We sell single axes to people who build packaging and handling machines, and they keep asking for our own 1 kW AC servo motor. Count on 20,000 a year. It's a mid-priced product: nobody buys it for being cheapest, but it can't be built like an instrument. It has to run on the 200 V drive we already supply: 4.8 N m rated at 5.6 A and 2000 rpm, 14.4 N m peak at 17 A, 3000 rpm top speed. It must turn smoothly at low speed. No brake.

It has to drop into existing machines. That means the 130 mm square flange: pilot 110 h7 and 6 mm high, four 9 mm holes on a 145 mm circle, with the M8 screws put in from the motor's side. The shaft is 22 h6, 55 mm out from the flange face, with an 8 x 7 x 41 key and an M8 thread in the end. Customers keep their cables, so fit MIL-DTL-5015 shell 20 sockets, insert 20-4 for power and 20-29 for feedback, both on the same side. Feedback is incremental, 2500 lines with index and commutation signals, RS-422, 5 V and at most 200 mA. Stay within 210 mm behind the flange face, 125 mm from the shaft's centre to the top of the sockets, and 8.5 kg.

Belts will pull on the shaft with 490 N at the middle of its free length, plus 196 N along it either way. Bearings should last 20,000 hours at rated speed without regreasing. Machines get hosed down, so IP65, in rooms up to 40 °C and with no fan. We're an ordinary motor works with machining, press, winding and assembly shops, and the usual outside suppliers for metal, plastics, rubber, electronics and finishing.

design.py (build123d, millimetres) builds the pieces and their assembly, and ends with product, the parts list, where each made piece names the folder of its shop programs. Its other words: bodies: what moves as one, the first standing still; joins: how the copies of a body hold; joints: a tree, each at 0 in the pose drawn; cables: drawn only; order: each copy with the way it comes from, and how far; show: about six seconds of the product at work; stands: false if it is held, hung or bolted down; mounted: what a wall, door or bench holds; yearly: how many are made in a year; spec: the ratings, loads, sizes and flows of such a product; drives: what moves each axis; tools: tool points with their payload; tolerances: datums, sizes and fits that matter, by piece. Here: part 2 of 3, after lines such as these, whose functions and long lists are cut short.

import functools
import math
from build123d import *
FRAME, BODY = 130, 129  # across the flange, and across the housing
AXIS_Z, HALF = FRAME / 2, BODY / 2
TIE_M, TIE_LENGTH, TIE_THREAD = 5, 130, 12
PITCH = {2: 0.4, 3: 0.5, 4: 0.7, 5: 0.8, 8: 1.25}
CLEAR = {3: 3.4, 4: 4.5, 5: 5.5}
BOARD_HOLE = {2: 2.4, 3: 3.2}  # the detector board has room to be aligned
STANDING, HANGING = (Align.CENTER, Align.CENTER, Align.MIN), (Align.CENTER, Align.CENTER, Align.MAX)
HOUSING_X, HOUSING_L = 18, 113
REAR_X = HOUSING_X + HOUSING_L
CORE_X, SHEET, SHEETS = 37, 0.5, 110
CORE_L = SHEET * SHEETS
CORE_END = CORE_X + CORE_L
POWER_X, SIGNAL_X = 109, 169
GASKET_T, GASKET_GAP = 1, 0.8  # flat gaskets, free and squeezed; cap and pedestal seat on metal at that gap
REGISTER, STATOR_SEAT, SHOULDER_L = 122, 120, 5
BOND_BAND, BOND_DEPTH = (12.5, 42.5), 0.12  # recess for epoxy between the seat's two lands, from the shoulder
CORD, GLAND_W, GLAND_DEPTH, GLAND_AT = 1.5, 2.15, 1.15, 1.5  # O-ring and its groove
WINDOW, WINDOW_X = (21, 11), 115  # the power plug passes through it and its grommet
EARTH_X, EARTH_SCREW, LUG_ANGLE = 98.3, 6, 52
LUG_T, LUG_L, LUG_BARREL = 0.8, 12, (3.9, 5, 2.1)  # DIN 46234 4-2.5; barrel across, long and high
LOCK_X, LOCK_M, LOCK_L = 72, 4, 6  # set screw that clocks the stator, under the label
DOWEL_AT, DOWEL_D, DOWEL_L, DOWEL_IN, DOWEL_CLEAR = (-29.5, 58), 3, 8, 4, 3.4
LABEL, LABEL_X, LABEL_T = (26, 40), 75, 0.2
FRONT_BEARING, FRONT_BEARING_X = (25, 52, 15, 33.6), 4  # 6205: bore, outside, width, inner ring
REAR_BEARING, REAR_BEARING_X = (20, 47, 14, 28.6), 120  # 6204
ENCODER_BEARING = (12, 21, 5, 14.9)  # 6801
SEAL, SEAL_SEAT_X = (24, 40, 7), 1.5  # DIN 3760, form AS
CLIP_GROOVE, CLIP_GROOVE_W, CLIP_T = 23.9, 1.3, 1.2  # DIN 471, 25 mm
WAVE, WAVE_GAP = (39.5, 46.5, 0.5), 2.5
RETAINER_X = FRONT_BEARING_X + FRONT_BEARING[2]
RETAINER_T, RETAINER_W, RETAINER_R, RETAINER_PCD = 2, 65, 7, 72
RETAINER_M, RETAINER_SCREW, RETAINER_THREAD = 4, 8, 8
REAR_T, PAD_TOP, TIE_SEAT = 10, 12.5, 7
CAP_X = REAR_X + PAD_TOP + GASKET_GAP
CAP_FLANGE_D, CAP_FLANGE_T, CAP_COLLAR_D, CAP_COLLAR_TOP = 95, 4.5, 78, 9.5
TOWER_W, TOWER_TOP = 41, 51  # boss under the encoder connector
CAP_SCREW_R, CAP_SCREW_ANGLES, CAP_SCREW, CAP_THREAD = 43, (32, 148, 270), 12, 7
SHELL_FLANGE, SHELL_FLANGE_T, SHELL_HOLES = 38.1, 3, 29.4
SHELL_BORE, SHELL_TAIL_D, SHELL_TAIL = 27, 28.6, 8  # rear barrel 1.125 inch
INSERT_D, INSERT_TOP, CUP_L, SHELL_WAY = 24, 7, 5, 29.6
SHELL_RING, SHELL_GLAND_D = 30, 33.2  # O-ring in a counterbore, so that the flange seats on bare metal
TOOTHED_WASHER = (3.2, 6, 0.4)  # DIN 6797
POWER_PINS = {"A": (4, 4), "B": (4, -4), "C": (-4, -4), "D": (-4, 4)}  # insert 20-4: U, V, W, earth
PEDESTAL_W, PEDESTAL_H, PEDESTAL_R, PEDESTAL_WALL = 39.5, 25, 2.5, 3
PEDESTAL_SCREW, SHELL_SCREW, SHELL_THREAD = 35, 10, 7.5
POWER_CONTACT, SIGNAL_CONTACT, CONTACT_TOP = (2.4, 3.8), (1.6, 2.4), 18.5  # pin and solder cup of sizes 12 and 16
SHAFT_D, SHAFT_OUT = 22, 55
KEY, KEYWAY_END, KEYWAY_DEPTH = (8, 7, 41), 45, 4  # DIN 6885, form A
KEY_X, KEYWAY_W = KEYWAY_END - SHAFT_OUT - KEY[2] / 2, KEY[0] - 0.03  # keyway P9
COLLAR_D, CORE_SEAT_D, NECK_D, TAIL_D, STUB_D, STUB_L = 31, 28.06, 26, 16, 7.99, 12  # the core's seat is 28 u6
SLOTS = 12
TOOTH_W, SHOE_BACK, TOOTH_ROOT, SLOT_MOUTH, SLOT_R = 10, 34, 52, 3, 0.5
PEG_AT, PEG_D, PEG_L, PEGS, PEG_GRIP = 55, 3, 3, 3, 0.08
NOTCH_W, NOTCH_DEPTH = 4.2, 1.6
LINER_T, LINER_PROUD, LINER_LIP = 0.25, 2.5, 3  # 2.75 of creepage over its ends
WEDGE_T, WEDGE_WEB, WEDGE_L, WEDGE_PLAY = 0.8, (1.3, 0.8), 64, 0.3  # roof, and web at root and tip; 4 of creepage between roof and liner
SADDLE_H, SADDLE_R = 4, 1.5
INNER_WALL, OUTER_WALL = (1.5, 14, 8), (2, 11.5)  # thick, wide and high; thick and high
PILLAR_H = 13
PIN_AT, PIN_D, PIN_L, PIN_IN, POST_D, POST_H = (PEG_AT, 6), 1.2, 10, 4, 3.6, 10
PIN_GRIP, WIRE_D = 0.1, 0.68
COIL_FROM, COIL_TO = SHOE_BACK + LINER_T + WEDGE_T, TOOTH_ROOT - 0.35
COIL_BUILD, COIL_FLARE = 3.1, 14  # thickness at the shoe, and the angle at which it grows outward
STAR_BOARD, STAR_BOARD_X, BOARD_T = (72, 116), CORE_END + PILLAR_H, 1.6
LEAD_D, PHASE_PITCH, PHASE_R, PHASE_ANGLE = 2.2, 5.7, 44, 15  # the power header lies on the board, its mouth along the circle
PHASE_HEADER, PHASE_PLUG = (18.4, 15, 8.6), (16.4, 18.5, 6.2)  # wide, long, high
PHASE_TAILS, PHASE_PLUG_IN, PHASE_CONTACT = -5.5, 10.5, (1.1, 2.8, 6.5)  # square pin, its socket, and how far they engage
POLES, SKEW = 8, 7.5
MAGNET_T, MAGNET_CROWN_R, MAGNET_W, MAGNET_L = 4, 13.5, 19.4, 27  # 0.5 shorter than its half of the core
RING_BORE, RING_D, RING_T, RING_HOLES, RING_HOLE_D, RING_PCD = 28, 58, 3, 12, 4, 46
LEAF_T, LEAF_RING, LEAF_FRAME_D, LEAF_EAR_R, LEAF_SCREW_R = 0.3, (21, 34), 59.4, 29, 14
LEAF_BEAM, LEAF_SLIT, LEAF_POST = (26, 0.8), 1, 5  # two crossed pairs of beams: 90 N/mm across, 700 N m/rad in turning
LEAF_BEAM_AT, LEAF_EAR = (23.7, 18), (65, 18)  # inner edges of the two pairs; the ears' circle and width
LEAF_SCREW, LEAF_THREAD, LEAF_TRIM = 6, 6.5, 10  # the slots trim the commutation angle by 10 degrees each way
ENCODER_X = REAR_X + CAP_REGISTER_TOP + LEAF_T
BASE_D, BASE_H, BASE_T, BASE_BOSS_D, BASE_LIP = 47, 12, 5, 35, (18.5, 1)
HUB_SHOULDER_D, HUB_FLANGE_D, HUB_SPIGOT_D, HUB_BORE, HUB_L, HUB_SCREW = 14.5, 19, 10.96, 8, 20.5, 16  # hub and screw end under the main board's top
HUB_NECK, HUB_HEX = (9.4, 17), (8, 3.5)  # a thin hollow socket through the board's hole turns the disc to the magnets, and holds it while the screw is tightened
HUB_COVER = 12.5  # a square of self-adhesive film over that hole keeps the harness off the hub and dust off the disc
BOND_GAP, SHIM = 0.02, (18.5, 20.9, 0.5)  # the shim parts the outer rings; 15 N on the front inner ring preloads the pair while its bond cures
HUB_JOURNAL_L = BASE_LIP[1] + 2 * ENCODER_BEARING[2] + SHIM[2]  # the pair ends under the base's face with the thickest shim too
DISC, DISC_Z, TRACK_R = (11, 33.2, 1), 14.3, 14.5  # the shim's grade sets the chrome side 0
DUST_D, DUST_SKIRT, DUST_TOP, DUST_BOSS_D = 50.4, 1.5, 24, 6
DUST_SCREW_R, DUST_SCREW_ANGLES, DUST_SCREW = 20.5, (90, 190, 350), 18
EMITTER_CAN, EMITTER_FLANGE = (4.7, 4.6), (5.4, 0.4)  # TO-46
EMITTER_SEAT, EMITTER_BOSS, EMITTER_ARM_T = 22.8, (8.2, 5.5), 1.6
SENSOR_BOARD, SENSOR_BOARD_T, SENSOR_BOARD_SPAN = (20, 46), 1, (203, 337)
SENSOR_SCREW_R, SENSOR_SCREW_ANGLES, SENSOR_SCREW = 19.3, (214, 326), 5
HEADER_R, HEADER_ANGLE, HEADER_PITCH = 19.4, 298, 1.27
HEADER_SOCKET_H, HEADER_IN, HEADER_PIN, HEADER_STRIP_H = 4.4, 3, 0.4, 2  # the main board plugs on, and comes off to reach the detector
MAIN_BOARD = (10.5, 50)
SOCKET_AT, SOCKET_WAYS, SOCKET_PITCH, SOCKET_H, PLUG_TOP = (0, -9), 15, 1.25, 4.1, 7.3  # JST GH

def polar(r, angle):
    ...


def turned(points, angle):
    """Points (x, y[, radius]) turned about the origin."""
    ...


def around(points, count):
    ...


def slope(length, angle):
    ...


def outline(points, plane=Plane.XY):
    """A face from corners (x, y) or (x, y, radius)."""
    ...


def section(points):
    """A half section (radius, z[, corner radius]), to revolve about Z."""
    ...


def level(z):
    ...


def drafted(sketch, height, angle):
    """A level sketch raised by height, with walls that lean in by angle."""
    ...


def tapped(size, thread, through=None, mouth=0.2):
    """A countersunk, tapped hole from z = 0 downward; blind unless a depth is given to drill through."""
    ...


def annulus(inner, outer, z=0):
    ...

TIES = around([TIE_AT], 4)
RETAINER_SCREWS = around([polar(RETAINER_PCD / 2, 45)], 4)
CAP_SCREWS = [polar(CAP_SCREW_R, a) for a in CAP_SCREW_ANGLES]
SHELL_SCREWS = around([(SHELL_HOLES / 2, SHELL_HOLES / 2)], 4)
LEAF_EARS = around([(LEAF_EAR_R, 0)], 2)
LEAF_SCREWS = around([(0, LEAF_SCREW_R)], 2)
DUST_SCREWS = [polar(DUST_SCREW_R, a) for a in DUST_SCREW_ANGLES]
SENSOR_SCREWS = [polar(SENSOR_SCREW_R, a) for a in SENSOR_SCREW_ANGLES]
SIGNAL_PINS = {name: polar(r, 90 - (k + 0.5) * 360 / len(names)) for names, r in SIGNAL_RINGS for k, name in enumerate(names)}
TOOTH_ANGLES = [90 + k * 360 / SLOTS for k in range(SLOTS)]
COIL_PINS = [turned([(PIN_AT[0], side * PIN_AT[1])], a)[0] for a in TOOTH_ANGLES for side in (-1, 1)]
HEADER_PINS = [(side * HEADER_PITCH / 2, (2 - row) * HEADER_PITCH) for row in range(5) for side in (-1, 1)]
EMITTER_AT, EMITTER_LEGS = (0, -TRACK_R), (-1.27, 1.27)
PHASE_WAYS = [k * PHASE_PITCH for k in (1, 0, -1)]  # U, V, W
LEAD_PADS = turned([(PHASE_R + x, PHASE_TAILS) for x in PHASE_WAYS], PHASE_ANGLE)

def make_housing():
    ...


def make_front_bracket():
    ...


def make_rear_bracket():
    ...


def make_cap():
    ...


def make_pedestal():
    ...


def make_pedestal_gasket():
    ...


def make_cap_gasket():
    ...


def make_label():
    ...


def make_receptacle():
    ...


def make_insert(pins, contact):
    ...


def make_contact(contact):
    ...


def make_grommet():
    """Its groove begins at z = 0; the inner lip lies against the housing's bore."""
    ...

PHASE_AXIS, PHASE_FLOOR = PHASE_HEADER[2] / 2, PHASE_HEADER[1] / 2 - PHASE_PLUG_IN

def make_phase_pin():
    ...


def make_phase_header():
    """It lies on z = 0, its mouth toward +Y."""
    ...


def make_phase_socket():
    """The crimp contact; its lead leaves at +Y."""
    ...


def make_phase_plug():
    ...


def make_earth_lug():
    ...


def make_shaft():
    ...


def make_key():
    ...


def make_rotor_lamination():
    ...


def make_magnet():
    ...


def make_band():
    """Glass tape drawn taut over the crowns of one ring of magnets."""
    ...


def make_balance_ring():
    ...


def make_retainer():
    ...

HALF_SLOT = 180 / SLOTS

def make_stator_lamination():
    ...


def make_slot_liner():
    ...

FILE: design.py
def block(x0, x1, width, z=0, r=0.5):
    return outline([(x0, -width / 2, r), (x1, -width / 2, r), (x1, width / 2, r), (x0, width / 2, r)], level(z))


def wedge_section():
    """Across the slot and outward from the axis: a roof that lies on both lips of the liner, and a web between the two coils."""
    lip, roof, wing = SHOE_BACK + LINER_T, SHOE_BACK + LINER_T + WEDGE_T, TOOTH_W / 2 + LINER_T + WEDGE_PLAY
    (c, s), (root, tip) = polar(1, HALF_SLOT), [w / 2 for w in WEDGE_WEB]
    under, over = [(-v, u) for u, v in turned([(lip, wing), (roof, wing)], -HALF_SLOT)]
    side = [under, over, (root, (roof - root * s) / c, 0.2), (tip, (TOOTH_ROOT - LINER_T) / c - WEDGE_PLAY)]
    return [(0, lip / c, 2), *side, *[(-p[0], *p[1:]) for p in side[::-1]]]


def make_slot_wedge():
    """It lies along Y, its web toward +Z; the slanted ends lead it in."""
    corners = wedge_section()
    with BuildPart() as wedge:
        extrude(outline(corners, Plane.XZ), WEDGE_L / 2, both=True)
        low, high = corners[1][1], corners[4][1] + 1
        end = WEDGE_L / 2 - slope(high - low, 4)
        extrude(outline([(-WEDGE_L / 2, low), (WEDGE_L / 2, low), (end, high), (-end, high)], Plane.YZ), TOOTH_W, both=True, mode=Mode.INTERSECT)
    return wedge.part


def twelve_sided(apothem):
    return outline(around([(apothem, slope(apothem, HALF_SLOT), 1)], SLOTS))


@functools.cache
def make_insulator():
    """One ring caps all the teeth at one end of the core, and is pressed into it by its pegs."""
    half, top = TOOTH_W / 2, TOOTH_W / 2 - slope(SADDLE_H, 1)
    posts = [(PIN_AT[0], side * PIN_AT[1]) for side in (-1, 1)]
    with BuildPart() as tooth:
        extrude(outline([(-half, 0), (half, 0), (top, SADDLE_H, SADDLE_R), (-top, SADDLE_H, SADDLE_R)], Plane.YZ.offset(SHOE_BACK - 0.5)), TOOTH_ROOT - SHOE_BACK + 1)
        add(drafted(block(SHOE_BACK + 1, TOOTH_ROOT - 1, TOOTH_W - 3.6, r=1), SADDLE_H - 1.8, 2), mode=Mode.SUBTRACT)
        add(drafted(block(SHOE_BACK - INNER_WALL[0], SHOE_BACK, INNER_WALL[1]), INNER_WALL[2], 1))
        with Locations((PEG_AT, 0)):
            Cone(POST_D / 2, POST_D / 2 - slope(PILLAR_H, 1), PILLAR_H, align=STANDING)
        with Locations(posts):
            Cone(POST_D / 2, POST_D / 2 - slope(POST_H, 1), POST_H, align=STANDING)
    peg = (PEG_D + PEG_GRIP) / 2
    with BuildPart() as insulator:
        add(drafted(twelve_sided(TOOTH_ROOT + OUTER_WALL[0]), OUTER_WALL[1], 1))
        add(drafted(twelve_sided(TOOTH_ROOT + 0.1), OUTER_WALL[1], -1), mode=Mode.SUBTRACT)
        with PolarLocations(0, SLOTS):
            add(tooth.part)
        with Locations(around([(*p, POST_H) for p in posts], SLOTS)):
            Cylinder((PIN_D - PIN_GRIP) / 2, PIN_IN, align=HANGING, mode=Mode.SUBTRACT)
        with PolarLocations(PEG_AT, PEGS):
            add(revolve(section([(0, 0), (peg, 0), (peg, SHEET - PEG_L), (peg - 0.4, -PEG_L), (0, -PEG_L)]), Axis.Z, mode=Mode.PRIVATE))
    return insulator.part


def make_coil():
    """The bundle of 164 turns round the tooth that lies along X, about the middle of the core."""
    inner, outer = COIL_FROM, COIL_TO
    width, length = TOOTH_W + 2 * LINER_T, CORE_L + 2 * SADDLE_H
    with BuildPart() as coil:
        with BuildSketch(Plane.YZ.offset(inner)):
            RectangleRounded(width + 2 * COIL_BUILD, length + 2 * COIL_BUILD, SADDLE_R + COIL_BUILD)
        extrude(amount=outer - inner)
        draft(coil.faces().filter_by(Plane.YZ, reverse=True), Plane.YZ.offset(inner), -COIL_FLARE)
        with BuildSketch(Plane.YZ.offset(inner)):
            RectangleRounded(width, length, SADDLE_R)
        extrude(amount=outer - inner, mode=Mode.SUBTRACT)
    return coil.part


def make_pin(d, length):
    with BuildPart() as pin:
        Cylinder(d / 2, length, align=STANDING)
        chamfer(pin.edges().filter_by(GeomType.CIRCLE), d / 10)
    return pin.part


COIL_PIN_HOLE, LEAD_HOLE, HEADER_HOLE, EMITTER_HOLE = 1.5, 1.8, 0.7, 0.8


def make_connection_board():
    with BuildPart() as board:
        with BuildSketch():
            add(annulus(*STAR_BOARD))
            for places, d in ((COIL_PINS, COIL_PIN_HOLE), (LEAD_PADS, LEAD_HOLE)):
                with Locations(list(places)):
                    Circle(d / 2, mode=Mode.SUBTRACT)
        extrude(amount=BOARD_T)
    return board.part


# ================================================================ encoder
def make_leaf_spring():
    """The ring hangs in the frame on beams along X, and the frame between the ears on beams along Y."""
    (length, width), (side, top) = LEAF_BEAM, LEAF_BEAM_AT
    with BuildPart() as leaf:
        with BuildSketch():
            add(annulus(LEAF_RING[0], LEAF_FRAME_D))
            Rectangle(2 * (side + width), FRAME, mode=Mode.INTERSECT)
            with BuildSketch(mode=Mode.PRIVATE) as slits:
                add(annulus(LEAF_RING[1], LEAF_RING[1] + 2 * LEAF_SLIT))
                with GridLocations(0, 2 * top - LEAF_SLIT, 1, 2):
                    SlotOverall(length, LEAF_SLIT)
                Rectangle(LEAF_POST, FRAME, mode=Mode.SUBTRACT)
                with GridLocations(0, 2 * (top + width) + LEAF_SLIT, 1, 2):
                    SlotOverall(length, LEAF_SLIT)
                with GridLocations(2 * side - LEAF_SLIT, 0, 2, 1):
                    SlotOverall(length, LEAF_SLIT, rotation=90)
                fillet(slits.vertices().filter_by(lambda v: abs(abs(v.X) - LEAF_POST / 2) < 1e-4), 0.4)
            add(slits.sketch, mode=Mode.SUBTRACT)
            with BuildSketch(mode=Mode.PRIVATE) as ears:
                Circle(LEAF_EAR[0] / 2)
                Rectangle(FRAME, LEAF_EAR[1], mode=Mode.INTERSECT)
                Rectangle(2 * (side + width + LEAF_SLIT), FRAME, mode=Mode.SUBTRACT)
                fillet(ears.vertices(), 2)
            add(ears.sketch)
            with PolarLocations(side + width + LEAF_SLIT / 2, 2):
                Rectangle(LEAF_SLIT + width, LEAF_POST)
                with GridLocations(0, LEAF_POST, 1, 2):
                    Circle(LEAF_SLIT / 2, mode=Mode.SUBTRACT)
            with BuildLine(mode=Mode.PRIVATE) as trim:
                CenterArc((0, 0), LEAF_EAR_R, -LEAF_TRIM, 2 * LEAF_TRIM)
            with PolarLocations(0, 2):
                SlotArc(trim.wire(), CLEAR[3], mode=Mode.SUBTRACT)
            with Locations(LEAF_SCREWS):
                Circle(CLEAR[3] / 2, mode=Mode.SUBTRACT)
        extrude(amount=LEAF_T)
    return leaf.part


def base_outside():
    boss, r, under = BASE_BOSS_D / 2, BASE_D / 2, BASE_H - BASE_T
    return [(boss - 0.3, 0), (boss, 0.3), (boss, under, 0.4), (r - 0.3, under), (r, under + 0.3), (r, BASE_H - 0.4), (r - 0.4, BASE_H)]


def base_bore():
    seat = (ENCODER_BEARING[1] + BOND_GAP) / 2
    return [(seat + 0.3, BASE_H), (seat, BASE_H - 0.3), (seat, BASE_LIP[1]), (BASE_LIP[0] / 2, BASE_LIP[1]), (BASE_LIP[0] / 2, 0)]


def make_encoder_base():
    with BuildPart() as base:
        revolve(section(base_outside() + base_bore()), Axis.Z)
        for places, size in ((DUST_SCREWS, 3), (SENSOR_SCREWS, 2)):
            with Locations([(*p, BASE_H) for p in places]):
                add(tapped(size, BASE_T, through=BASE_T), mode=Mode.SUBTRACT)
        with Locations([Pos(*p) * Rot(180, 0, 0) for p in LEAF_SCREWS]):
            add(tapped(3, LEAF_THREAD), mode=Mode.SUBTRACT)
    return base.part


def hub_outside():
    journal, shoulder, flange, spigot_r, neck = (ENCODER_BEARING[0] - BOND_GAP) / 2, HUB_SHOULDER_D / 2, HUB_FLANGE_D / 2, HUB_SPIGOT_D / 2, HUB_NECK[0] / 2
    return [(journal - 0.4, 0), (journal, 0.4), (journal, HUB_JOURNAL_L), (shoulder, HUB_JOURNAL_L), (shoulder, BASE_H + 1), (flange, BASE_H + 1), (flange, DISC_Z), (spigot_r, DISC_Z),
            (spigot_r, HUB_NECK[1] - 0.8), (neck, HUB_NECK[1]), (neck, HUB_L - 0.6), (neck - 0.6, HUB_L)]


def hub_bore():
    return [(HUB_BORE / 2 + 0.3, 0), (HUB_BORE / 2, 0.3), (HUB_BORE / 2, STUB_L + 1), (CLEAR[4] / 2, STUB_L + 1), (CLEAR[4] / 2, HUB_L)]


def make_encoder_hub():
    with BuildPart() as hub:
        revolve(section(hub_outside() + hub_bore()[::-1]), Axis.Z)
        with BuildSketch(level(HUB_L)):
            Circle(HUB_NECK[0])
            RegularPolygon(HUB_HEX[0] / 2, 6, major_radius=False, mode=Mode.SUBTRACT)
        extrude(amount=-HUB_HEX[1], mode=Mode.SUBTRACT)
    return hub.part


def make_dust_ring():
    outer, bottom = DUST_D / 2, BASE_H - DUST_SKIRT
    inner, lean = BASE_D / 2 + 0.15, slope(DUST_TOP - bottom, 1)
    with BuildPart() as ring:
        revolve(section([(inner, bottom), (outer - lean, bottom), (outer, DUST_TOP), (inner - lean, DUST_TOP)]), Axis.Z)
        with BuildSketch(level(DUST_TOP), mode=Mode.PRIVATE) as boss:
            with Locations((DUST_SCREW_R, 0)):
                Circle(DUST_BOSS_D / 2)
                Rectangle(inner + 0.4 - DUST_SCREW_R, DUST_BOSS_D, align=(Align.MIN, Align.CENTER))
        with Locations([Rot(0, 0, a) for a in DUST_SCREW_ANGLES]):
            add(drafted(boss.sketch, BASE_H - DUST_TOP, 1))
        with Locations([(*p, BASE_H) for p in DUST_SCREWS]):
            Cone(CLEAR[3] / 2 - 0.1, CLEAR[3] / 2 + 0.05, DUST_TOP - BASE_H, align=STANDING, mode=Mode.SUBTRACT)
        # the arm that holds the emitter over the disc's tracks
        with Locations(Rot(0, 0, -90)):
            add(drafted(block(TRACK_R, inner + 0.4, EMITTER_BOSS[0] - 0.6, DUST_TOP), -EMITTER_ARM_T, 2))
            add(drafted(block(TRACK_R, inner + 0.4, 1.4, DUST_TOP, 0.3), 0.5 - EMITTER_BOSS[1], 1))
        with Locations((*EMITTER_AT, DUST_TOP)):
            Cone(EMITTER_BOSS[0] / 2 - 0.1, EMITTER_BOSS[0] / 2, EMITTER_BOSS[1], align=HANGING)
            Cone(EMITTER_FLANGE[0] / 2 + 0.1, EMITTER_FLANGE[0] / 2 + 0.15, DUST_TOP - EMITTER_SEAT, align=HANGING, mode=Mode.SUBTRACT)
            Cone(EMITTER_CAN[0] / 2 + 0.03, EMITTER_CAN[0] / 2 + 0.11, EMITTER_BOSS[1], align=HANGING, mode=Mode.SUBTRACT)
    return ring.part


def make_emitter():
    """Its flange lies on z = 0, and its collimating lens looks along +Z."""
    (can, top), (flange, thick) = EMITTER_CAN, EMITTER_FLANGE
    with BuildPart() as led:
        revolve(section([(0, 0), (flange / 2, 0), (flange / 2, thick), (can / 2, thick), (can / 2, top), (0, top)]), Axis.Z)
        with Locations((0, 0, top - 1)):
            Sphere(can / 2 - 0.1)
        with Locations([(x, 0) for x in EMITTER_LEGS]):
            Cylinder(0.22, 3.4, align=HANGING)
    return led.part


def make_detector_board():
    first, last = SENSOR_BOARD_SPAN
    with BuildPart() as board:
        with BuildSketch():
            add(annulus(*SENSOR_BOARD))
            add(outline([(0, 0), *[polar(FRAME, a) for a in (first, (first + last) / 2, last)]]), mode=Mode.INTERSECT)
            with Locations(SENSOR_SCREWS):
                Circle(BOARD_HOLE[2] / 2, mode=Mode.SUBTRACT)
        extrude(amount=SENSOR_BOARD_T)
    return board.part


HEADER_HOLES = turned([(HEADER_R + x, y) for x, y in HEADER_PINS], HEADER_ANGLE)


def make_main_board():
    with BuildPart() as board:
        with BuildSketch():
            add(annulus(*MAIN_BOARD))
            for places, d in ((DUST_SCREWS, BOARD_HOLE[3]), (HEADER_HOLES, HEADER_HOLE), ([(x, -TRACK_R) for x in EMITTER_LEGS], EMITTER_HOLE)):
                with Locations(places):
                    Circle(d / 2, mode=Mode.SUBTRACT)
        extrude(amount=BOARD_T)
    return board.part


HUB_COVER_CORNERS = around([(HUB_COVER / 2, HUB_COVER / 2, 1.5)], 4)


def make_hub_cover():
    with BuildPart() as cover:
        extrude(outline(HUB_COVER_CORNERS), LABEL_T)
    return cover.part


HEADER_FREE = DUST_TOP - BASE_H - SENSOR_BOARD_T - HEADER_SOCKET_H


def make_header():
    """One of the two strips that hold the pins."""
    with BuildPart() as strip:
        with BuildSketch():
            Rectangle(3.4, 5 * HEADER_PITCH)
            with Locations(HEADER_PINS):
                Rectangle(HEADER_PIN, HEADER_PIN, mode=Mode.SUBTRACT)
        extrude(amount=HEADER_STRIP_H)
    return strip.part


def make_header_pin():
    with BuildPart() as pin:
        Box(HEADER_PIN, HEADER_PIN, HEADER_FREE + HEADER_IN, align=STANDING)
    return pin.part


def make_header_socket():
    """It hangs under z = 0, like its contacts."""
    with BuildPart() as socket:
        with BuildSketch():
            Rectangle(3.1, 5 * HEADER_PITCH + 0.4)
            with Locations(HEADER_PINS):
                Rectangle(2 * HEADER_PIN, 2 * HEADER_PIN, mode=Mode.SUBTRACT)
        extrude(amount=-HEADER_SOCKET_H)
    return socket.part


def make_header_contact():
    with BuildPart() as contact:
        Box(2 * HEADER_PIN, 2 * HEADER_PIN, HEADER_SOCKET_H, align=HANGING)
        Box(HEADER_PIN, HEADER_PIN, BOARD_T + 0.8, align=STANDING)
        with Locations((0, 0, -HEADER_SOCKET_H)):
            Box(HEADER_PIN - 0.02, HEADER_PIN, HEADER_IN + 0.5, align=STANDING, mode=Mode.SUBTRACT)  # it grips the pin
    return contact.part


PLUG_W = (SOCKET_WAYS + 1) * SOCKET_PITCH
PLUG_BODY = [(-PLUG_W / 2, -1.4), (PLUG_W / 2 - 0.8, -1.4), (PLUG_W / 2, -0.6), (PLUG_W / 2, 1.4), (-PLUG_W / 2, 1.4)]  # keyed by its cut corner


def make_socket():
    with BuildPart() as socket:
        Box(PLUG_W + 2, 4.2, SOCKET_H, align=STANDING)
        extrude(outline([(x, y - math.copysign(0.02, y)) for x, y in PLUG_BODY], level(1)), SOCKET_H, mode=Mode.SUBTRACT)  # its contacts grip the plug
    return socket.part


def make_plug():
    with BuildPart() as plug:
        extrude(outline(PLUG_BODY, level(1)), PLUG_TOP - 1)
        with Locations((0, 0, PLUG_TOP)):
            Box(PLUG_W + 1.6, 3.4, 1, align=HANGING)
    return plug.part


# ================================================================ standard parts
def make_ring(inner, outer, thick):
    with BuildPart() as ring:
        extrude(annulus(inner, outer), thick)
    return ring.part


def make_bush(inner, outer, thick, edge):
    with BuildPart() as ring:
        extrude(annulus(inner, outer), thick)
        chamfer(ring.edges().filter_by(GeomType.CIRCLE).group_by(SortBy.RADIUS)[0], edge)
    return ring.part


def make_inner_ring(bearing):
    return make_bush(bearing[0], bearing[3], bearing[2], 0.3)


def make_outer_ring(bearing):
    """With its balls, cage and two seals."""
    inner, outer, width = bearing[3] / 2 + 0.05, bearing[1] / 2, bearing[2]
    land, c = outer - 0.3 * (outer - inner), 0.3
    with BuildPart() as ring:
        revolve(section([(inner, c), (land, c), (land, 0), (outer - c, 0), (outer, c), (outer, width - c), (outer - c, width), (land, width), (land, width - c), (inner, width - c)]), Axis.Z)
    return ring.part


def make_lip_seal():
    """Closed side and second lip at z = 0; the open side with the sprung lip faces the driven machine. Grease fills the room between the lips."""
    shaft, outer, width = SEAL[0] / 2, SEAL[1] / 2, SEAL[2]
    with BuildPart() as seal:
        revolve(section([(outer, 0), (outer, width - 0.6), (outer - 0.4, width), (outer - 1.8, width), (outer - 1.8, 1.8), (shaft + 2, 1.8), (shaft + 2, 3), (shaft + 3, 3.6), (shaft + 3, 5.4), (shaft + 0.8, 5.4),
                         (shaft - 0.25, 4.4), (shaft + 1, 2.6), (shaft + 1, 1.7), (shaft - 0.1, 1.1), (shaft + 0.1, 0.8), (shaft + 1.5, 0)]), Axis.Z)
    return seal.part


O_RING, O_RING_FITTED = 118, REGISTER - 2 * CORD + 0.5  # its bore, free and stretched onto the spigot


def make_o_ring(bore):
    with BuildPart() as ring:
        Torus((bore + CORD) / 2, CORD / 2)
    return ring.part


def make_circlip():
    with BuildPart() as clip:
        with BuildSketch():
            with Locations((0, -0.6)):
                Circle(CLIP_GROOVE / 2 + 2.4)
            with Locations([(x, CLIP_GROOVE / 2 + 1.9) for x in (-2.9, 2.9)]):
                Circle(2.2)
                Circle(1, mode=Mode.SUBTRACT)
            Circle(CLIP_GROOVE / 2, mode=Mode.SUBTRACT)
            Rectangle(1.8, FRAME, align=(Align.CENTER, Align.MIN), mode=Mode.SUBTRACT)
        extrude(amount=CLIP_T)
    return clip.part


def make_wave_washer():
    """Three waves, drawn 0.15 into each face that it presses on."""
    inner, outer, thick = WAVE[0] / 2, WAVE[1] / 2, WAVE[2]
    low, rise = -0.15, WAVE_GAP + 0.3 - thick
    with BuildPart() as wave:
        for k in range(13):
            z = low + rise * (1 - math.cos(math.pi * k / 6)) / 2
            with BuildSketch(Plane.XZ.rotated((0, 0, 10 * k))):
                with Locations((inner, z)):
                    Rectangle(outer - inner, thick, align=(Align.MIN, Align.MIN))
        loft()
    with BuildPart() as washer:
        with PolarLocations(0, 3):
            add(wave.part)
    return washer.part


def make_spring_washer(inner, outer, thick):
    with BuildPart() as washer:
        with BuildSketch():
            add(annulus(inner, outer))
            Rectangle(0.5, outer, align=(Align.CENTER, Align.MIN), mode=Mode.SUBTRACT)
        extrude(amount=thick)
    return washer.part


def make_toothed_washer():
    inner, outer, thick = TOOTHED_WASHER
    with BuildPart() as washer:
        with BuildSketch():
            add(annulus(inner, outer))
            with PolarLocations(outer / 2, 6):
                Rectangle(1.4, 1.2, mode=Mode.SUBTRACT)
        extrude(amount=thick)
    return washer.part


HEADS = {"cap": {4: (7, 4, 3), 5: (8.5, 5, 4)}, "pan": {2: (4, 1.6, 2.1), 3: (5.6, 2.4, 3), 4: (8, 3.1, 4.4)}, "button": {4: (7.6, 2.2, 2.5)}}  # across, high, drive


def make_screw(kind, size, length):
    r, tip = size / 2, 0.12 * size
    across, high, drive = HEADS[kind][size]
    crown = {"cap": [(across / 2, 0.9 * high), (across / 2 - 0.1 * high, high)], "pan": [(across / 2, 0.88 * high, 0.4 * high), (0.28 * across, high)], "button": [(across / 2, 0.15 * high), (0.36 * across, 0.9 * high, 0.8 * high), (0.22 * across, high)]}[kind]
    with BuildPart() as screw:
        revolve(section([(0, -length), (r - tip, -length), (r, tip - length), (r, 0), (across / 2, 0), *crown, (0, high)]), Axis.Z)
        with BuildSketch(level(high)):
            if kind == "pan":
                with PolarLocations(0, 2, 0, 180):
                    Rectangle(drive, drive / 4)
            else:
                RegularPolygon(drive / 2, 6, major_radius=False)
        extrude(amount=-0.55 * high, mode=Mode.SUBTRACT)
    return screw.part


def make_set_screw():
    r = LOCK_M / 2
    with BuildPart() as screw:
        revolve(section([(0, -LOCK_L), (r - 0.45, -LOCK_L), (r, 0.48 - LOCK_L), (r, 0), (0, 0)]), Axis.Z)
        with BuildSketch():
            RegularPolygon(1, 6, major_radius=False)
        extrude(amount=-2.3, mode=Mode.SUBTRACT)
    return screw.part


# ================================================================ assembly
def on_axis(x, angle=0, at=(0, 0), flip=False):
    """A piece on the shaft line at station x, turned about the shaft; flipped, its Z points to the drive end."""
    return Location(Plane((x, 0, AXIS_Z), x_dir=(0, 1, 0), z_dir=(1, 0, 0))) * Rot(0, 0, angle) * Pos(*at) * Rot(180 * flip, 0, 0)


def upright(x, height, at=(0, 0)):
    """A piece that stands on the motor, at a height above the shaft."""
    return Pos(x + at[0], at[1], AXIS_Z + height)


SQUEEZE = (GASKET_T - GASKET_GAP) / 2
PEDESTAL_Z = HALF + GASKET_GAP
POWER_Z = PEDESTAL_Z + PEDESTAL_H
CONNECTORS = ((POWER_X, POWER_Z), (SIGNAL_X, TOWER_TOP))
MAGNET_PLACES = [(CORE_X + (row + 0.5) * CORE_L / 2 - MAGNET_L / 2, (row - 0.5) * SKEW + k * 360 / POLES) for row in range(2) for k in range(POLES)]
ENCODER_BEARINGS = [ENCODER_X + BASE_LIP[1] + k * (ENCODER_BEARING[2] + SHIM[2]) for k in range(2)]
MAIN_BOARD_TOP = ENCODER_X + DUST_TOP + BOARD_T
WASHER, SPRING_WASHER, EARTH_WASHER, CAP_WASHER = (5.3, 10, 1), (5.1, 9.2, 1.2), (4.1, 7.6, 0.9), (3.1, 6.2, 0.8)

if __name__ == "__main__":
    stator_sheet, rotor_sheet, insulator, liner, coil, coil_pin = make_stator_lamination(), make_rotor_lamination(), make_insulator(), make_slot_liner(), make_coil(), make_pin(PIN_D, PIN_L)
    magnet, band, balance_ring, receptacle, wedge = make_magnet(), make_band(), make_balance_ring(), make_receptacle(), make_slot_wedge()
    housing_ring, shell_ring, toothed_washer = make_o_ring(O_RING_FITTED), make_o_ring(SHELL_RING), make_toothed_washer()
    phase_pin, phase_socket, header_strip, header_pin, header_contact = make_phase_pin(), make_phase_socket(), make_header(), make_header_pin(), make_header_contact()
    power_contact, signal_contact = make_contact(POWER_CONTACT), make_contact(SIGNAL_CONTACT)
    small_inner, small_outer = make_inner_ring(ENCODER_BEARING), make_outer_ring(ENCODER_BEARING)
    washer, spring_washer, tie_bolt = make_ring(*WASHER), make_spring_washer(*SPRING_WASHER), make_screw("cap", TIE_M, TIE_LENGTH)
    retainer_screw, pedestal_screw, shell_screw = make_screw("button", RETAINER_M, RETAINER_SCREW), make_screw("pan", 3, PEDESTAL_SCREW), make_screw("pan", 3, SHELL_SCREW)
    cap_washer, cap_screw = make_spring_washer(*CAP_WASHER), make_screw("pan", 3, CAP_SCREW)
    leaf_screw, board_screw, detector_screw = make_screw("pan", 3, LEAF_SCREW), make_screw("pan", 3, DUST_SCREW), make_screw("pan", 2, SENSOR_SCREW)
    assembly = Compound(children=[
        on_axis(0) * make_front_bracket(),  # Front bracket-1
        on_axis(HOUSING_X) * make_housing(),  # Housing-1
        on_axis(REAR_X) * make_rear_bracket(),  # Rear bracket-1
        on_axis(HOUSING_X + GLAND_AT + GLAND_W / 2) * housing_ring,  # Housing O-ring-1
        on_axis(REAR_X - GLAND_AT - GLAND_W / 2) * housing_ring,  # Housing O-ring-2
        on_axis(REAR_X + DOWEL_IN - DOWEL_L, at=DOWEL_AT) * make_pin(DOWEL_D, DOWEL_L),  # Dowel-1
        *[on_axis(REAR_X + TIE_SEAT, at=p) * washer for p in TIES],  # Tie washer
        *[on_axis(REAR_X + TIE_SEAT + WASHER[2], at=p) * spring_washer for p in TIES],  # Tie spring washer
        *[on_axis(REAR_X + TIE_SEAT + WASHER[2] + SPRING_WASHER[2], at=p) * tie_bolt for p in TIES],  # Tie bolt
        upright(LABEL_X, HALF) * make_label(),  # Rating label-1
        *[on_axis(CORE_X + k * SHEET) * stator_sheet for k in range(SHEETS)],  # Stator lamination
        *[on_axis(x, flip=x == CORE_X) * insulator for x in (CORE_X, CORE_END)],  # Tooth insulator
        *[on_axis(CORE_X - LINER_PROUD, a + HALF_SLOT) * liner for a in TOOTH_ANGLES],  # Slot liner
        *[on_axis(CORE_X + CORE_L / 2, a) * coil for a in TOOTH_ANGLES],  # Stator coil
        *[on_axis(CORE_X + CORE_L / 2, a + HALF_SLOT) * Rot(90, 90, 0) * wedge for a in TOOTH_ANGLES],  # Slot wedge
        *[on_axis(CORE_END + POST_H - PIN_IN, at=p) * coil_pin for p in COIL_PINS],  # Terminal pin
        on_axis(STAR_BOARD_X) * make_connection_board(),  # Connection board-1
        on_axis(STAR_BOARD_X + BOARD_T, PHASE_ANGLE, (PHASE_R, 0)) * make_phase_header(),  # Power header-1
        *[on_axis(STAR_BOARD_X + BOARD_T, PHASE_ANGLE, (PHASE_R + x, 0)) * phase_pin for x in PHASE_WAYS],  # Power header pin
        on_axis(STAR_BOARD_X + BOARD_T, PHASE_ANGLE, (PHASE_R, 0)) * make_phase_plug(),  # Power plug-1
        *[on_axis(STAR_BOARD_X + BOARD_T, PHASE_ANGLE, (PHASE_R + x, 0)) * phase_socket for x in PHASE_WAYS],  # Power plug contact
        upright(LOCK_X, STATOR_SEAT / 2 - NOTCH_DEPTH + LOCK_L) * make_set_screw(),  # Stator set screw, thread lock-1
        on_axis(0) * make_shaft(),  # Shaft-1
        upright(KEY_X, SHAFT_D / 2 - KEYWAY_DEPTH) * make_key(),  # Key-1
        *[on_axis(CORE_X + (k + (k >= SHEETS / 2)) * SHEET, 90, flip=k >= SHEETS / 2) * rotor_sheet for k in range(SHEETS)],  # Rotor lamination
        *[on_axis(x, a) * magnet for x, a in MAGNET_PLACES],  # Rotor magnet
        *[on_axis(x, a) * band for x, a in MAGNET_PLACES[::POLES]],  # Magnet band
        *[on_axis(x) * balance_ring for x in (CORE_X - RING_T, CORE_END)],  # Balance ring
        on_axis(FRONT_BEARING_X) * make_inner_ring(FRONT_BEARING),  # Front bearing inner ring-1
        on_axis(FRONT_BEARING_X) * make_outer_ring(FRONT_BEARING),  # Front bearing outer ring-1
        on_axis(FRONT_BEARING_X - CLIP_T) * make_circlip(),  # Circlip-1
        on_axis(RETAINER_X) * make_retainer(),  # Bearing retainer-1
        *[on_axis(RETAINER_X + RETAINER_T, at=p) * retainer_screw for p in RETAINER_SCREWS],  # Retainer screw, thread lock
        on_axis(SEAL_SEAT_X, flip=True) * make_lip_seal(),  # Shaft seal-1
        on_axis(REAR_BEARING_X) * make_inner_ring(REAR_BEARING),  # Rear bearing inner ring-1
        on_axis(REAR_BEARING_X) * make_outer_ring(REAR_BEARING),  # Rear bearing outer ring-1
        on_axis(REAR_BEARING_X + REAR_BEARING[2]) * make_wave_washer(),  # Wave washer-1
        upright(WINDOW_X, HALF) * make_grommet(),  # Lead grommet-1
        upright(EARTH_X, HALF) * Rot(0, 0, LUG_ANGLE) * make_earth_lug(),  # Earth lug-1

        upright(EARTH_X, HALF + LUG_T) * make_spring_washer(*EARTH_WASHER),  # Earth spring washer-1
        upright(EARTH_X, HALF + LUG_T + EARTH_WASHER[2]) * make_screw("pan", 4, EARTH_SCREW),  # Earth screw-1
        upright(POWER_X, HALF - SQUEEZE) * make_pedestal_gasket(),  # Pedestal gasket-1
        upright(POWER_X, PEDESTAL_Z) * make_pedestal(),  # Power pedestal-1
        *[upright(x, z - GLAND_DEPTH / 2) * shell_ring for x, z in CONNECTORS],  # Connector O-ring
        *[upright(x, z + SHELL_FLANGE_T, p) * toothed_washer for x, z in CONNECTORS for p in SHELL_SCREWS],  # Connector lock washer
        upright(POWER_X, POWER_Z) * receptacle,  # Power connector-1
        upright(POWER_X, POWER_Z) * make_insert(POWER_PINS, POWER_CONTACT),  # Power connector insert-1
        *[upright(POWER_X, POWER_Z, p) * power_contact for p in POWER_PINS.values()],  # Power contact
        *[upright(POWER_X, POWER_Z + SHELL_FLANGE_T + TOOTHED_WASHER[2], p) * pedestal_screw for p in SHELL_SCREWS],  # Pedestal screw, thread lock
        on_axis(ENCODER_X) * make_encoder_base(),  # Encoder base-1
        on_axis(ENCODER_X) * make_encoder_hub(),  # Encoder hub-1
        *[on_axis(x) * small_inner for x in ENCODER_BEARINGS],  # Encoder bearing inner ring
        *[on_axis(x) * small_outer for x in ENCODER_BEARINGS],  # Encoder bearing outer ring
        on_axis(ENCODER_BEARINGS[1] - SHIM[2]) * make_ring(*SHIM),  # Preload shim-1
        on_axis(ENCODER_X + DISC_Z) * make_bush(*DISC, 0.2),  # Code disc-1
        on_axis(ENCODER_X + HUB_L) * make_screw("cap", 4, HUB_SCREW),  # Hub screw, thread lock-1
        on_axis(ENCODER_X + BASE_H) * make_detector_board(),  # Detector board-1
        *[on_axis(ENCODER_X + BASE_H + SENSOR_BOARD_T, at=p) * detector_screw for p in SENSOR_SCREWS],  # Detector screw, thread lock
        *[on_axis(ENCODER_X + BASE_H + SENSOR_BOARD_T + z, HEADER_ANGLE, (HEADER_R, 0)) * header_strip for z in (0, HEADER_FREE - HEADER_STRIP_H - 0.5)],  # Board header
        *[on_axis(ENCODER_X + BASE_H + SENSOR_BOARD_T, HEADER_ANGLE, (HEADER_R + x, y)) * header_pin for x, y in HEADER_PINS],  # Board header pin
        on_axis(ENCODER_X + DUST_TOP, HEADER_ANGLE, (HEADER_R, 0)) * make_header_socket(),  # Header socket-1
        *[on_axis(ENCODER_X + DUST_TOP, HEADER_ANGLE, (HEADER_R + x, y)) * header_contact for x, y in HEADER_PINS],  # Header socket contact
        on_axis(ENCODER_X) * make_dust_ring(),  # Dust ring-1
        on_axis(ENCODER_X + EMITTER_SEAT + EMITTER_FLANGE[1], at=EMITTER_AT, flip=True) * make_emitter(),  # Emitter-1
        on_axis(ENCODER_X + DUST_TOP) * make_main_board(),  # Encoder board-1
        *[on_axis(MAIN_BOARD_TOP, at=p) * board_screw for p in DUST_SCREWS],  # Board screw, thread lock
        on_axis(MAIN_BOARD_TOP) * make_hub_cover(),  # Hub cover-1
        on_axis(MAIN_BOARD_TOP, at=SOCKET_AT) * make_socket(),  # Harness socket-1
        on_axis(MAIN_BOARD_TOP, at=SOCKET_AT) * make_plug(),  # Harness plug-1
        on_axis(ENCODER_X - LEAF_T) * make_leaf_spring(),  # Encoder leaf spring-1
        *[on_axis(ENCODER_X - LEAF_T, at=p, flip=True) * leaf_screw for p in LEAF_SCREWS],  # Leaf screw, thread lock
        *[on_axis(ENCODER_X, at=p) * leaf_screw for p in LEAF_EARS],  # Leaf screw, thread lock
        on_axis(CAP_X - GASKET_GAP - SQUEEZE) * make_cap_gasket(),  # Cap gasket-1
        on_axis(CAP_X) * make_cap(),  # Encoder cap-1
        upright(SIGNAL_X, TOWER_TOP) * receptacle,  # Encoder connector-1
        upright(SIGNAL_X, TOWER_TOP) * make_insert(SIGNAL_PINS, SIGNAL_CONTACT),  # Encoder connector insert-1
        *[upright(SIGNAL_X, TOWER_TOP, p) * signal_contact for p in SIGNAL_PINS.values()],  # Encoder contact
        *[upright(SIGNAL_X, TOWER_TOP + SHELL_FLANGE_T + TOOTHED_WASHER[2], p) * shell_screw for p in SHELL_SCREWS],  # Connector screw, thread lock
        *[on_axis(CAP_X + CAP_FLANGE_T, at=p) * cap_washer for p in CAP_SCREWS],  # Cap spring washer
        *[on_axis(CAP_X + CAP_FLANGE_T + CAP_WASHER[2], at=p) * cap_screw for p in CAP_SCREWS],  # Cap screw, thread lock
    ])


# ================================================================ product
def copies(name, last, first=1):
    return [f"{name}-{k}" for k in range(first, last + 1)]


def made(folder, material, finish, **more):
    return {"folder": folder, "material": material, "finish": finish, **more}


def bought(name, material=None, finish=None, grams=None, **more):
    return {"bought": name, **{k: v for k, v in (("material", material), ("finish", finish), ("grams", grams)) if v}, **more}


def put(names, way=None, travel=None, **more):
    return {"put": [names] if isinstance(names, str) else names, **({"from": way, "travel": travel} if way else {}), **more}


def point(x, across, up):
    return [x, across, AXIS_Z + up]


def fit(d, z, size, position=None, ra=1.6):
    """A toleranced seat on the shaft line."""
    return {"at": [-d / 2, 0, z], "size": size, **({"ra": ra} if ra else {}), **({"position": position} if position else {})}


def face(r, z, place):
    """A toleranced shoulder on the shaft line."""
    return {"at": [r, 0, z], "place": place}


def cable(d, finish, *stops):
    return {"d": d, "finish": finish, "through": [["frame", place, way] for place, way in stops]}


REAR, FRONT, UP, DOWN = [1, 0, 0], [-1, 0, 0], [0, 0, 1], [0, 0, -1]
BLACK, BLACK_SCREW = "#141416 paint", "blackened steel"
POWER_RECEPTACLE = "MS3102A20-4P circular connector, 4 contacts 23 A 250 V, conductive black zinc finish"
SIGNAL_RECEPTACLE = "MS3102A20-29P circular connector, 17 contacts 13 A, conductive black zinc finish"
POWER_HEADER = "keyed wire-to-board power header, right angle, 3 ways at 5.7 mm, 23 A 600 V 150 C"
POWER_PLUG = "keyed latching power plug with crimp contacts, 3 ways at 5.7 mm, 23 A 600 V 150 C"
BOARD_HEADER, BOARD_SOCKET = "board stacking pin header 2 x 5, 1.27 mm pitch, 9.6 mm high", "board socket strip 2 x 5, 1.27 mm pitch, 4.4 mm high"
PHASE_PINS, PHASE_SOCKETS = copies("Power header pin", len(PHASE_WAYS)), copies("Power plug contact", len(PHASE_WAYS))
BOARD_PINS, BOARD_CONTACTS = copies("Board header pin", len(HEADER_PINS)), copies("Header socket contact", len(HEADER_PINS))
STATOR_SHEETS, ROTOR_SHEETS = copies("Stator lamination", SHEETS), copies("Rotor lamination", SHEETS)
INSULATORS, LINERS, COILS, PINS = copies("Tooth insulator", 2), copies("Slot liner", SLOTS), copies("Stator coil", SLOTS), copies("Terminal pin", 2 * SLOTS)
MAGNETS, BANDS, WEDGES = copies("Rotor magnet", 2 * POLES), copies("Magnet band", 2), copies("Slot wedge", SLOTS)
BONDED_SHEETS, PEGGED = STATOR_SHEETS[round(BOND_BAND[0] / SHEET):round(BOND_BAND[1] / SHEET)], round(PEG_L / SHEET)


def coil_tails():
    """Both ends of each coil go over the insulator's wall to their pins."""
    tails, top = [], SADDLE_H + COIL_BUILD
    for a in TOOTH_ANGLES:
        for side in (-1, 1):
            start = TOOTH_ROOT - 4
            (y0, z0), (y1, z1), (dy, dz) = turned([(start, side * (PIN_AT[1] - 2)), (PIN_AT[0] - PIN_D / 2, side * PIN_AT[1]), (1, side * 0.3)], a)
            x0 = CORE_END + top + slope(start - COIL_FROM, COIL_FLARE) + WIRE_D / 2
            tails.append(cable(WIRE_D, "copper", (point(x0, y0, z0), [0.3, dy, dz]), (point(CORE_END + OUTER_WALL[1] + 0.8, y1, z1), [0, dy, dz])))
    return tails


def power_leads():
    """The connector's pigtail: its plug drops through the grommet and is pushed home from the open rear end."""
    x, end, leads = STAR_BOARD_X + BOARD_T + PHASE_AXIS, PHASE_FLOOR + PHASE_PLUG[1], []
    for way, pin, colour, (dx, y) in zip(PHASE_WAYS, "ABC", ("red", "white", "black"), ((-1, 3.5), (0.5, -0.5), (-2, -3.5))):
        x1, y1 = POWER_PINS[pin]
        leads.append(cable(LEAD_D, f"{colour} plastic", (point(x, *turned([(PHASE_R + way, end)], PHASE_ANGLE)[0]), [0, *polar(1, PHASE_ANGLE + 90)]),
                           (point(x + 1, *polar(PHASE_R + 0.7 * way + 1.5, 63)), [0, *polar(1, 153)]),
                           (point(WINDOW_X + dx, y, HALF - 3), [0, -0.15, 1]), (point(POWER_X + x1, y1, POWER_Z - SHELL_TAIL - CUP_L), [(POWER_X + x1 - WINDOW_X) / 20, 0, 1])))
    return leads


def earth_lead():
    """It goes once round inside the pedestal, and is the last to come taut."""
    (x0, y0), (x1, y1) = polar(LUG_L, LUG_ANGLE), POWER_PINS["D"]
    loop = [(3.5, 12.9, 3.3, 0), (13, 0, 3.8, -90), (-1.8, -12.6, 5.2, 180), (-9.2, -5.2, 5.8, 90)]  # from the pedestal's centre: along, across, height and heading
    return cable(LEAD_D, "green plastic", (point(EARTH_X + x0, y0, HALF + LUG_BARREL[2]), [*polar(1, LUG_ANGLE), 0]),
                 *[(point(POWER_X + x, y, HALF + z), [*polar(1, heading), 0.07]) for x, y, z, heading in loop], (point(POWER_X + x1, y1, POWER_Z - SHELL_TAIL - CUP_L), [0.35, 0.35, 1]))


HARNESS = {"H": "red", "G": "black", "A": "blue", "B": "white", "C": "green", "D": "white", "E": "yellow", "F": "white",
           "K": "orange", "L": "white", "M": "brown", "N": "white", "P": "purple", "R": "white", "J": "grey"}  # in the order of the plug's ways


def harness():
    """It lies in a loop of two layers under the cap's end, long enough to be plugged in with the cap off."""
    cups, top, wires = TOWER_TOP - SHELL_TAIL - CUP_L, MAIN_BOARD_TOP + PLUG_TOP, []
    bend, about, lay = 3.2, 12, 0.9
    low = SOCKET_AT[1] - bend
    for k, (pin, colour) in enumerate(HARNESS.items()):
        y, (x1, y1), lane = (k - SOCKET_WAYS // 2) * SOCKET_PITCH, SIGNAL_PINS[pin], (SOCKET_WAYS - 1 - k) // 2
        x, r = top + bend + lay * (k % 2), bend + lay * lane
        high = r - bend
        wires.append(cable(0.8, f"{colour} plastic", (point(top, y, SOCKET_AT[1]), REAR), (point(x, y, low), DOWN), (point(x, about, low - r), [0, 1, 0]), (point(x, about + r, low), UP), (point(x, high, 17), UP),
                           (point((top + SIGNAL_X + x1) / 2 + 2.5, (high + y1) / 2, 28.5), [-1, 0, 0.7]), (point(SIGNAL_X + x1, y1, cups), UP)))
    return wires


def stacked(sheets):
    return [put(sheets[0]), *[put(sheet, REAR, 2) for sheet in sheets[1:]]]


stator_steps = [*stacked(STATOR_SHEETS), put(INSULATORS[0], FRONT, 15), put(INSULATORS[1], REAR, 15), put(LINERS, REAR, 80), put(PINS, REAR, 15),
                put(COILS, in_place="wound"), put(WEDGES, REAR, 80), {"group": "star", "steps": [put("Connection board-1"), put(["Power header-1", *PHASE_PINS], REAR, 10)]}, put("@star", REAR, 15)]
case_steps = [put("Housing-1"), put("@stator", REAR, 115), put("Stator set screw, thread lock-1", UP, 10), put("Lead grommet-1", UP, 10),
              put("Earth lug-1", UP, 10), put("Earth spring washer-1", UP, 10), put("Earth screw-1", UP, 15), put("Pedestal gasket-1", UP, 15), put("Power pedestal-1", UP, 15), put("Connector O-ring-1", UP, 10),
              put(["Power connector-1", "Power connector insert-1", *copies("Power contact", len(POWER_PINS))], UP, 25), put(copies("Connector lock washer", 4), UP, 25), put(copies("Pedestal screw, thread lock", 4), UP, 45),
              put(["Power plug-1", *PHASE_SOCKETS], path=[[0, *polar(PHASE_PLUG_IN + 1, PHASE_ANGLE + 90)], [30, 0, 0]])]
rotor_steps = [put("Shaft-1"), put("Balance ring-1", REAR, 135), put("@rotor core", REAR, 130),
               *[put(name, [0, *polar(1, a)], 20) for name, (x, a) in zip(MAGNETS, MAGNET_PLACES)], put("Balance ring-2", REAR, 75), *[put(name, in_place="wound") for name in BANDS],
               put(["Rear bearing inner ring-1", "Rear bearing outer ring-1"], REAR, 45)]
# The disc's seat is gauged on the dry, preloaded spindle in its base, and the array's height on its board; their difference picks the shim.
spindle_steps = [put("Encoder hub-1"), put(["Encoder bearing inner ring-2", "Encoder bearing outer ring-2"], FRONT, 15), put("Preload shim-1", FRONT, 15), put(["Encoder bearing inner ring-1", "Encoder bearing outer ring-1"], FRONT, 15)]
# The detector board slides in under the disc, and is aligned by its signals under a lamp before its screws are tightened.
encoder_steps = [put("Encoder base-1"), put("@spindle", REAR, 15), put("Code disc-1", REAR, 20),
                 {"group": "detector", "steps": [put("Detector board-1"), put([*copies("Board header", 2), *BOARD_PINS], REAR, 10)]}, put("@detector", DOWN, 25), put(copies("Detector screw, thread lock", 2), REAR, 20),
                 put("Dust ring-1", REAR, 25), put("Emitter-1", REAR, 15),
                 {"group": "main board", "steps": [put("Encoder board-1"), put(["Header socket-1", *BOARD_CONTACTS], FRONT, 10), put("Harness socket-1", REAR, 10)]}, put("@main board", REAR, 15), put(copies("Board screw, thread lock", 3), REAR, 25),
                 put("Encoder leaf spring-1", FRONT, 10), put(copies("Leaf screw, thread lock", 2), FRONT, 10)]

product = {
    "name": "AC servo motor 1 kW with optical encoder, 130 mm flange",
    "yearly": 20000,
    "pieces": {
        "Front bracket": made("front_bracket", "aluminium A380", BLACK),
        "Housing": made("housing", "aluminium 6063-T6", BLACK),
        "Rear bracket": made("rear_bracket", "aluminium A380", BLACK),
        "Encoder cap": made("encoder_cap", "aluminium A380", BLACK),
        "Power pedestal": made("power_pedestal", "aluminium A380", BLACK),
        "Shaft": made("shaft", "steel C45", "ground steel"),
        "Stator lamination": made("stator_lamination", "electrical steel M400-50A", "grey steel"),
        "Rotor lamination": made("rotor_lamination", "electrical steel M400-50A", "grey steel"),
        "Tooth insulator": made("tooth_insulator", "PBT-GF30 V0", "#e6dfc8 plastic"),
        "Slot liner": made("slot_liner", "PET", "white plastic"),
        "Slot wedge": made("slot_wedge", "PBT-GF30 V0", "#e6dfc8 plastic"),
        "Connection board": made("connection_board", "FR4", "green plastic"),
        "Balance ring": made("balance_ring", "aluminium 5052-H32", "aluminium"),
        "Bearing retainer": made("bearing_retainer", "steel DC01", "zinc steel"),
        "Encoder base": made("encoder_base", "aluminium 6061-T6", "black anodised aluminium"),
        "Encoder hub": made("encoder_hub", "stainless steel 303", "stainless steel"),
        "Dust ring": made("dust_ring", "PBT-GF30", "black plastic"),
        "Encoder leaf spring": made("leaf_spring", "stainless spring steel 301", "stainless steel", flexible=True),
        "Detector board": made("detector_board", "FR4", "green plastic"),
        "Encoder board": made("encoder_board", "FR4", "green plastic"),
        "Hub cover": made("hub_cover", "PET", "#d5d7da plastic"),
        "Cap gasket": made("cap_gasket", "rubber NBR", "black rubber"),
        "Pedestal gasket": made("pedestal_gasket", "rubber NBR", "black rubber"),
        "Rating label": made("rating_label", "PET", "#d5d7da plastic"),
        "Stator coil": bought("enamelled copper winding wire 0.63 mm class F, 164 turns wound on the tooth", "copper", "copper", 73),
        "Terminal pin": bought("knurled terminal pin 1.2 x 10, tinned brass", "brass C260", "tin"),
        "Rotor magnet": bought(f"NdFeB N38SH arc magnet {MAGNET_W} x {MAGNET_L} x {MAGNET_T}, nickel plated", "neodymium", "nickel", 13),
        "Magnet band": bought("glass-fibre banding tape 0.3 mm with epoxy, class F, wound on the rotor", "glass fibre", "#c9b45a plastic", 3),
        "Key": bought("parallel key DIN 6885 A 8x7x41", "steel C45", "steel"),
        "Front bearing inner ring": bought("BEARING 6205"),
        "Front bearing outer ring": bought("BEARING 6205"),
        "Rear bearing inner ring": bought("BEARING 6204"),
        "Rear bearing outer ring": bought("BEARING 6204"),
        "Encoder bearing inner ring": bought("BEARING 6801"),
        "Encoder bearing outer ring": bought("BEARING 6801"),
        "Preload shim": bought("precision shim ring 18.5 x 20.9 x 0.5, ground parallel, one of a graded set from 0.25 to 1.15 in steps of 0.05", "stainless steel 304", "stainless steel"),
        "Circlip": bought("circlip DIN 471 25x1.2", "spring steel", "blackened steel", flexible=True),
        "Wave washer": bought("wave spring washer 39.5 x 46.5 x 0.5 for a 47 bore, free height 4.5, 90 N at 2.5", "spring steel", "blackened steel", flexible=True),
        "Shaft seal": bought("radial shaft lip seal DIN 3760 AS 24x40x7 NBR, two lips, greased between them", "rubber NBR", "black rubber", 9),
        "Housing O-ring": bought(f"ORING {O_RING}x{CORD}", "rubber NBR", "black rubber"),
        "Dowel": bought(f"ISO2338 {DOWEL_D}x{DOWEL_L}"),
        "Tie bolt": bought(f"long socket cap screw M{TIE_M} x {TIE_LENGTH}, class 12.9", "alloy steel 42CrMo4", BLACK_SCREW,
                           threads=[{"male": True, "d": TIE_M, "pitch": PITCH[TIE_M], "from": [0, 0, 22 - TIE_LENGTH], "to": [0, 0, -TIE_LENGTH]}]),
        "Tie washer": bought(f"ISO7089 M{TIE_M}", finish=BLACK_SCREW),
        "Tie spring washer": bought("spring lock washer DIN 127 B5", "spring steel", BLACK_SCREW),
        "Stator set screw, thread lock": bought(f"ISO4026 M{LOCK_M}x{LOCK_L}"),
        "Retainer screw, thread lock": bought(f"ISO7380 M{RETAINER_M}x{RETAINER_SCREW}"),
        "Pedestal screw, thread lock": bought(f"ISO7045 M3x{PEDESTAL_SCREW}", finish=BLACK_SCREW),  # the lock also seals their holes, and the set screw's
        "Connector screw, thread lock": bought(f"ISO7045 M3x{SHELL_SCREW}", finish=BLACK_SCREW),
        "Cap screw, thread lock": bought(f"ISO7045 M3x{CAP_SCREW}", finish=BLACK_SCREW),
        "Cap spring washer": bought("spring lock washer DIN 127 B3", "spring steel", BLACK_SCREW),
        "Leaf screw, thread lock": bought(f"ISO7045 M3x{LEAF_SCREW}"),
        "Board screw, thread lock": bought(f"ISO7045 M3x{DUST_SCREW}"),
        "Detector screw, thread lock": bought(f"ISO7045 M2x{SENSOR_SCREW}"),
        "Hub screw, thread lock": bought(f"ISO4762 M4x{HUB_SCREW}"),
        "Lead grommet": bought(f"oval rubber grommet for a {WINDOW[0]} x {WINDOW[1]} slot, groove 3.5, silicone", "silicone", "black rubber"),
        "Power header": bought(POWER_HEADER, "PA6-GF30 V0", "black plastic", 2),
        "Power header pin": bought(POWER_HEADER, "brass C260", "tin"),
        "Power plug": bought(POWER_PLUG, "PA6-GF30 V0", "white plastic", 2),
        "Power plug contact": bought(POWER_PLUG, "brass C260", "tin", 0.4),
        "Earth screw": bought(f"ISO7045 M4x{EARTH_SCREW}"),
        "Earth spring washer": bought("spring lock washer DIN 127 B4", "spring steel", "zinc steel"),
        "Earth lug": bought("ring terminal DIN 46234 4-2.5, tinned copper", "copper", "tin"),
        "Power connector": bought(POWER_RECEPTACLE, "aluminium A380", "black zinc", 20),
        "Power connector insert": bought(POWER_RECEPTACLE, "bakelite", "black plastic", 9),
        "Power contact": bought(POWER_RECEPTACLE, "brass C360", "silver", 1.5),
        "Encoder connector": bought(SIGNAL_RECEPTACLE, "aluminium A380", "black zinc", 20),
        "Encoder connector insert": bought(SIGNAL_RECEPTACLE, "bakelite", "black plastic", 9),
        "Encoder contact": bought(SIGNAL_RECEPTACLE, "brass C360", "silver", 0.6),
        "Connector O-ring": bought(f"ORING {SHELL_RING}x{CORD}", "rubber NBR", "black rubber"),
        "Connector lock washer": bought("toothed lock washer DIN 6797 A3.2, captive on its screw", "spring steel", BLACK_SCREW),
        "Code disc": bought("optical encoder code disc 33.2 mm, chrome on glass, 2500 lines, index and 8-pole tracks", "glass", "clear", 2),
        "Emitter": bought("collimated infrared encoder LED, point source with lens in TO-46, iC-TL85 type, 850 nm, 20 mA", "glass", "clear", 0.4),
        "Board header": bought(BOARD_HEADER, "PA6-GF30", "black plastic"),
        "Board header pin": bought(BOARD_HEADER, "brass C260", "gold"),
        "Header socket": bought(BOARD_SOCKET, "PA6-GF30", "black plastic"),
        "Header socket contact": bought(BOARD_SOCKET, "brass C260", "gold"),
        "Harness socket": bought("JST GH socket BM15B-GHS-TBT, 15 ways", "PA6", "#ece5d0 plastic", 0.3),
        "Harness plug": bought("JST GH plug GHR-15V-S, 15 ways", "PBT-GF30", "white plastic", 0.3),
    },
    "bodies": {
        "frame": ["Front bracket-1", "Housing-1", "Rear bracket-1"],
        "rotor": ["Shaft-1", "Key-1", *ROTOR_SHEETS, *MAGNETS, *BANDS, *copies("Balance ring", 2), "Front bearing inner ring-1", "Rear bearing inner ring-1", "Circlip-1",
                  "Encoder hub-1", *copies("Encoder bearing inner ring", 2), "Code disc-1", "Hub screw, thread lock-1"],
    },
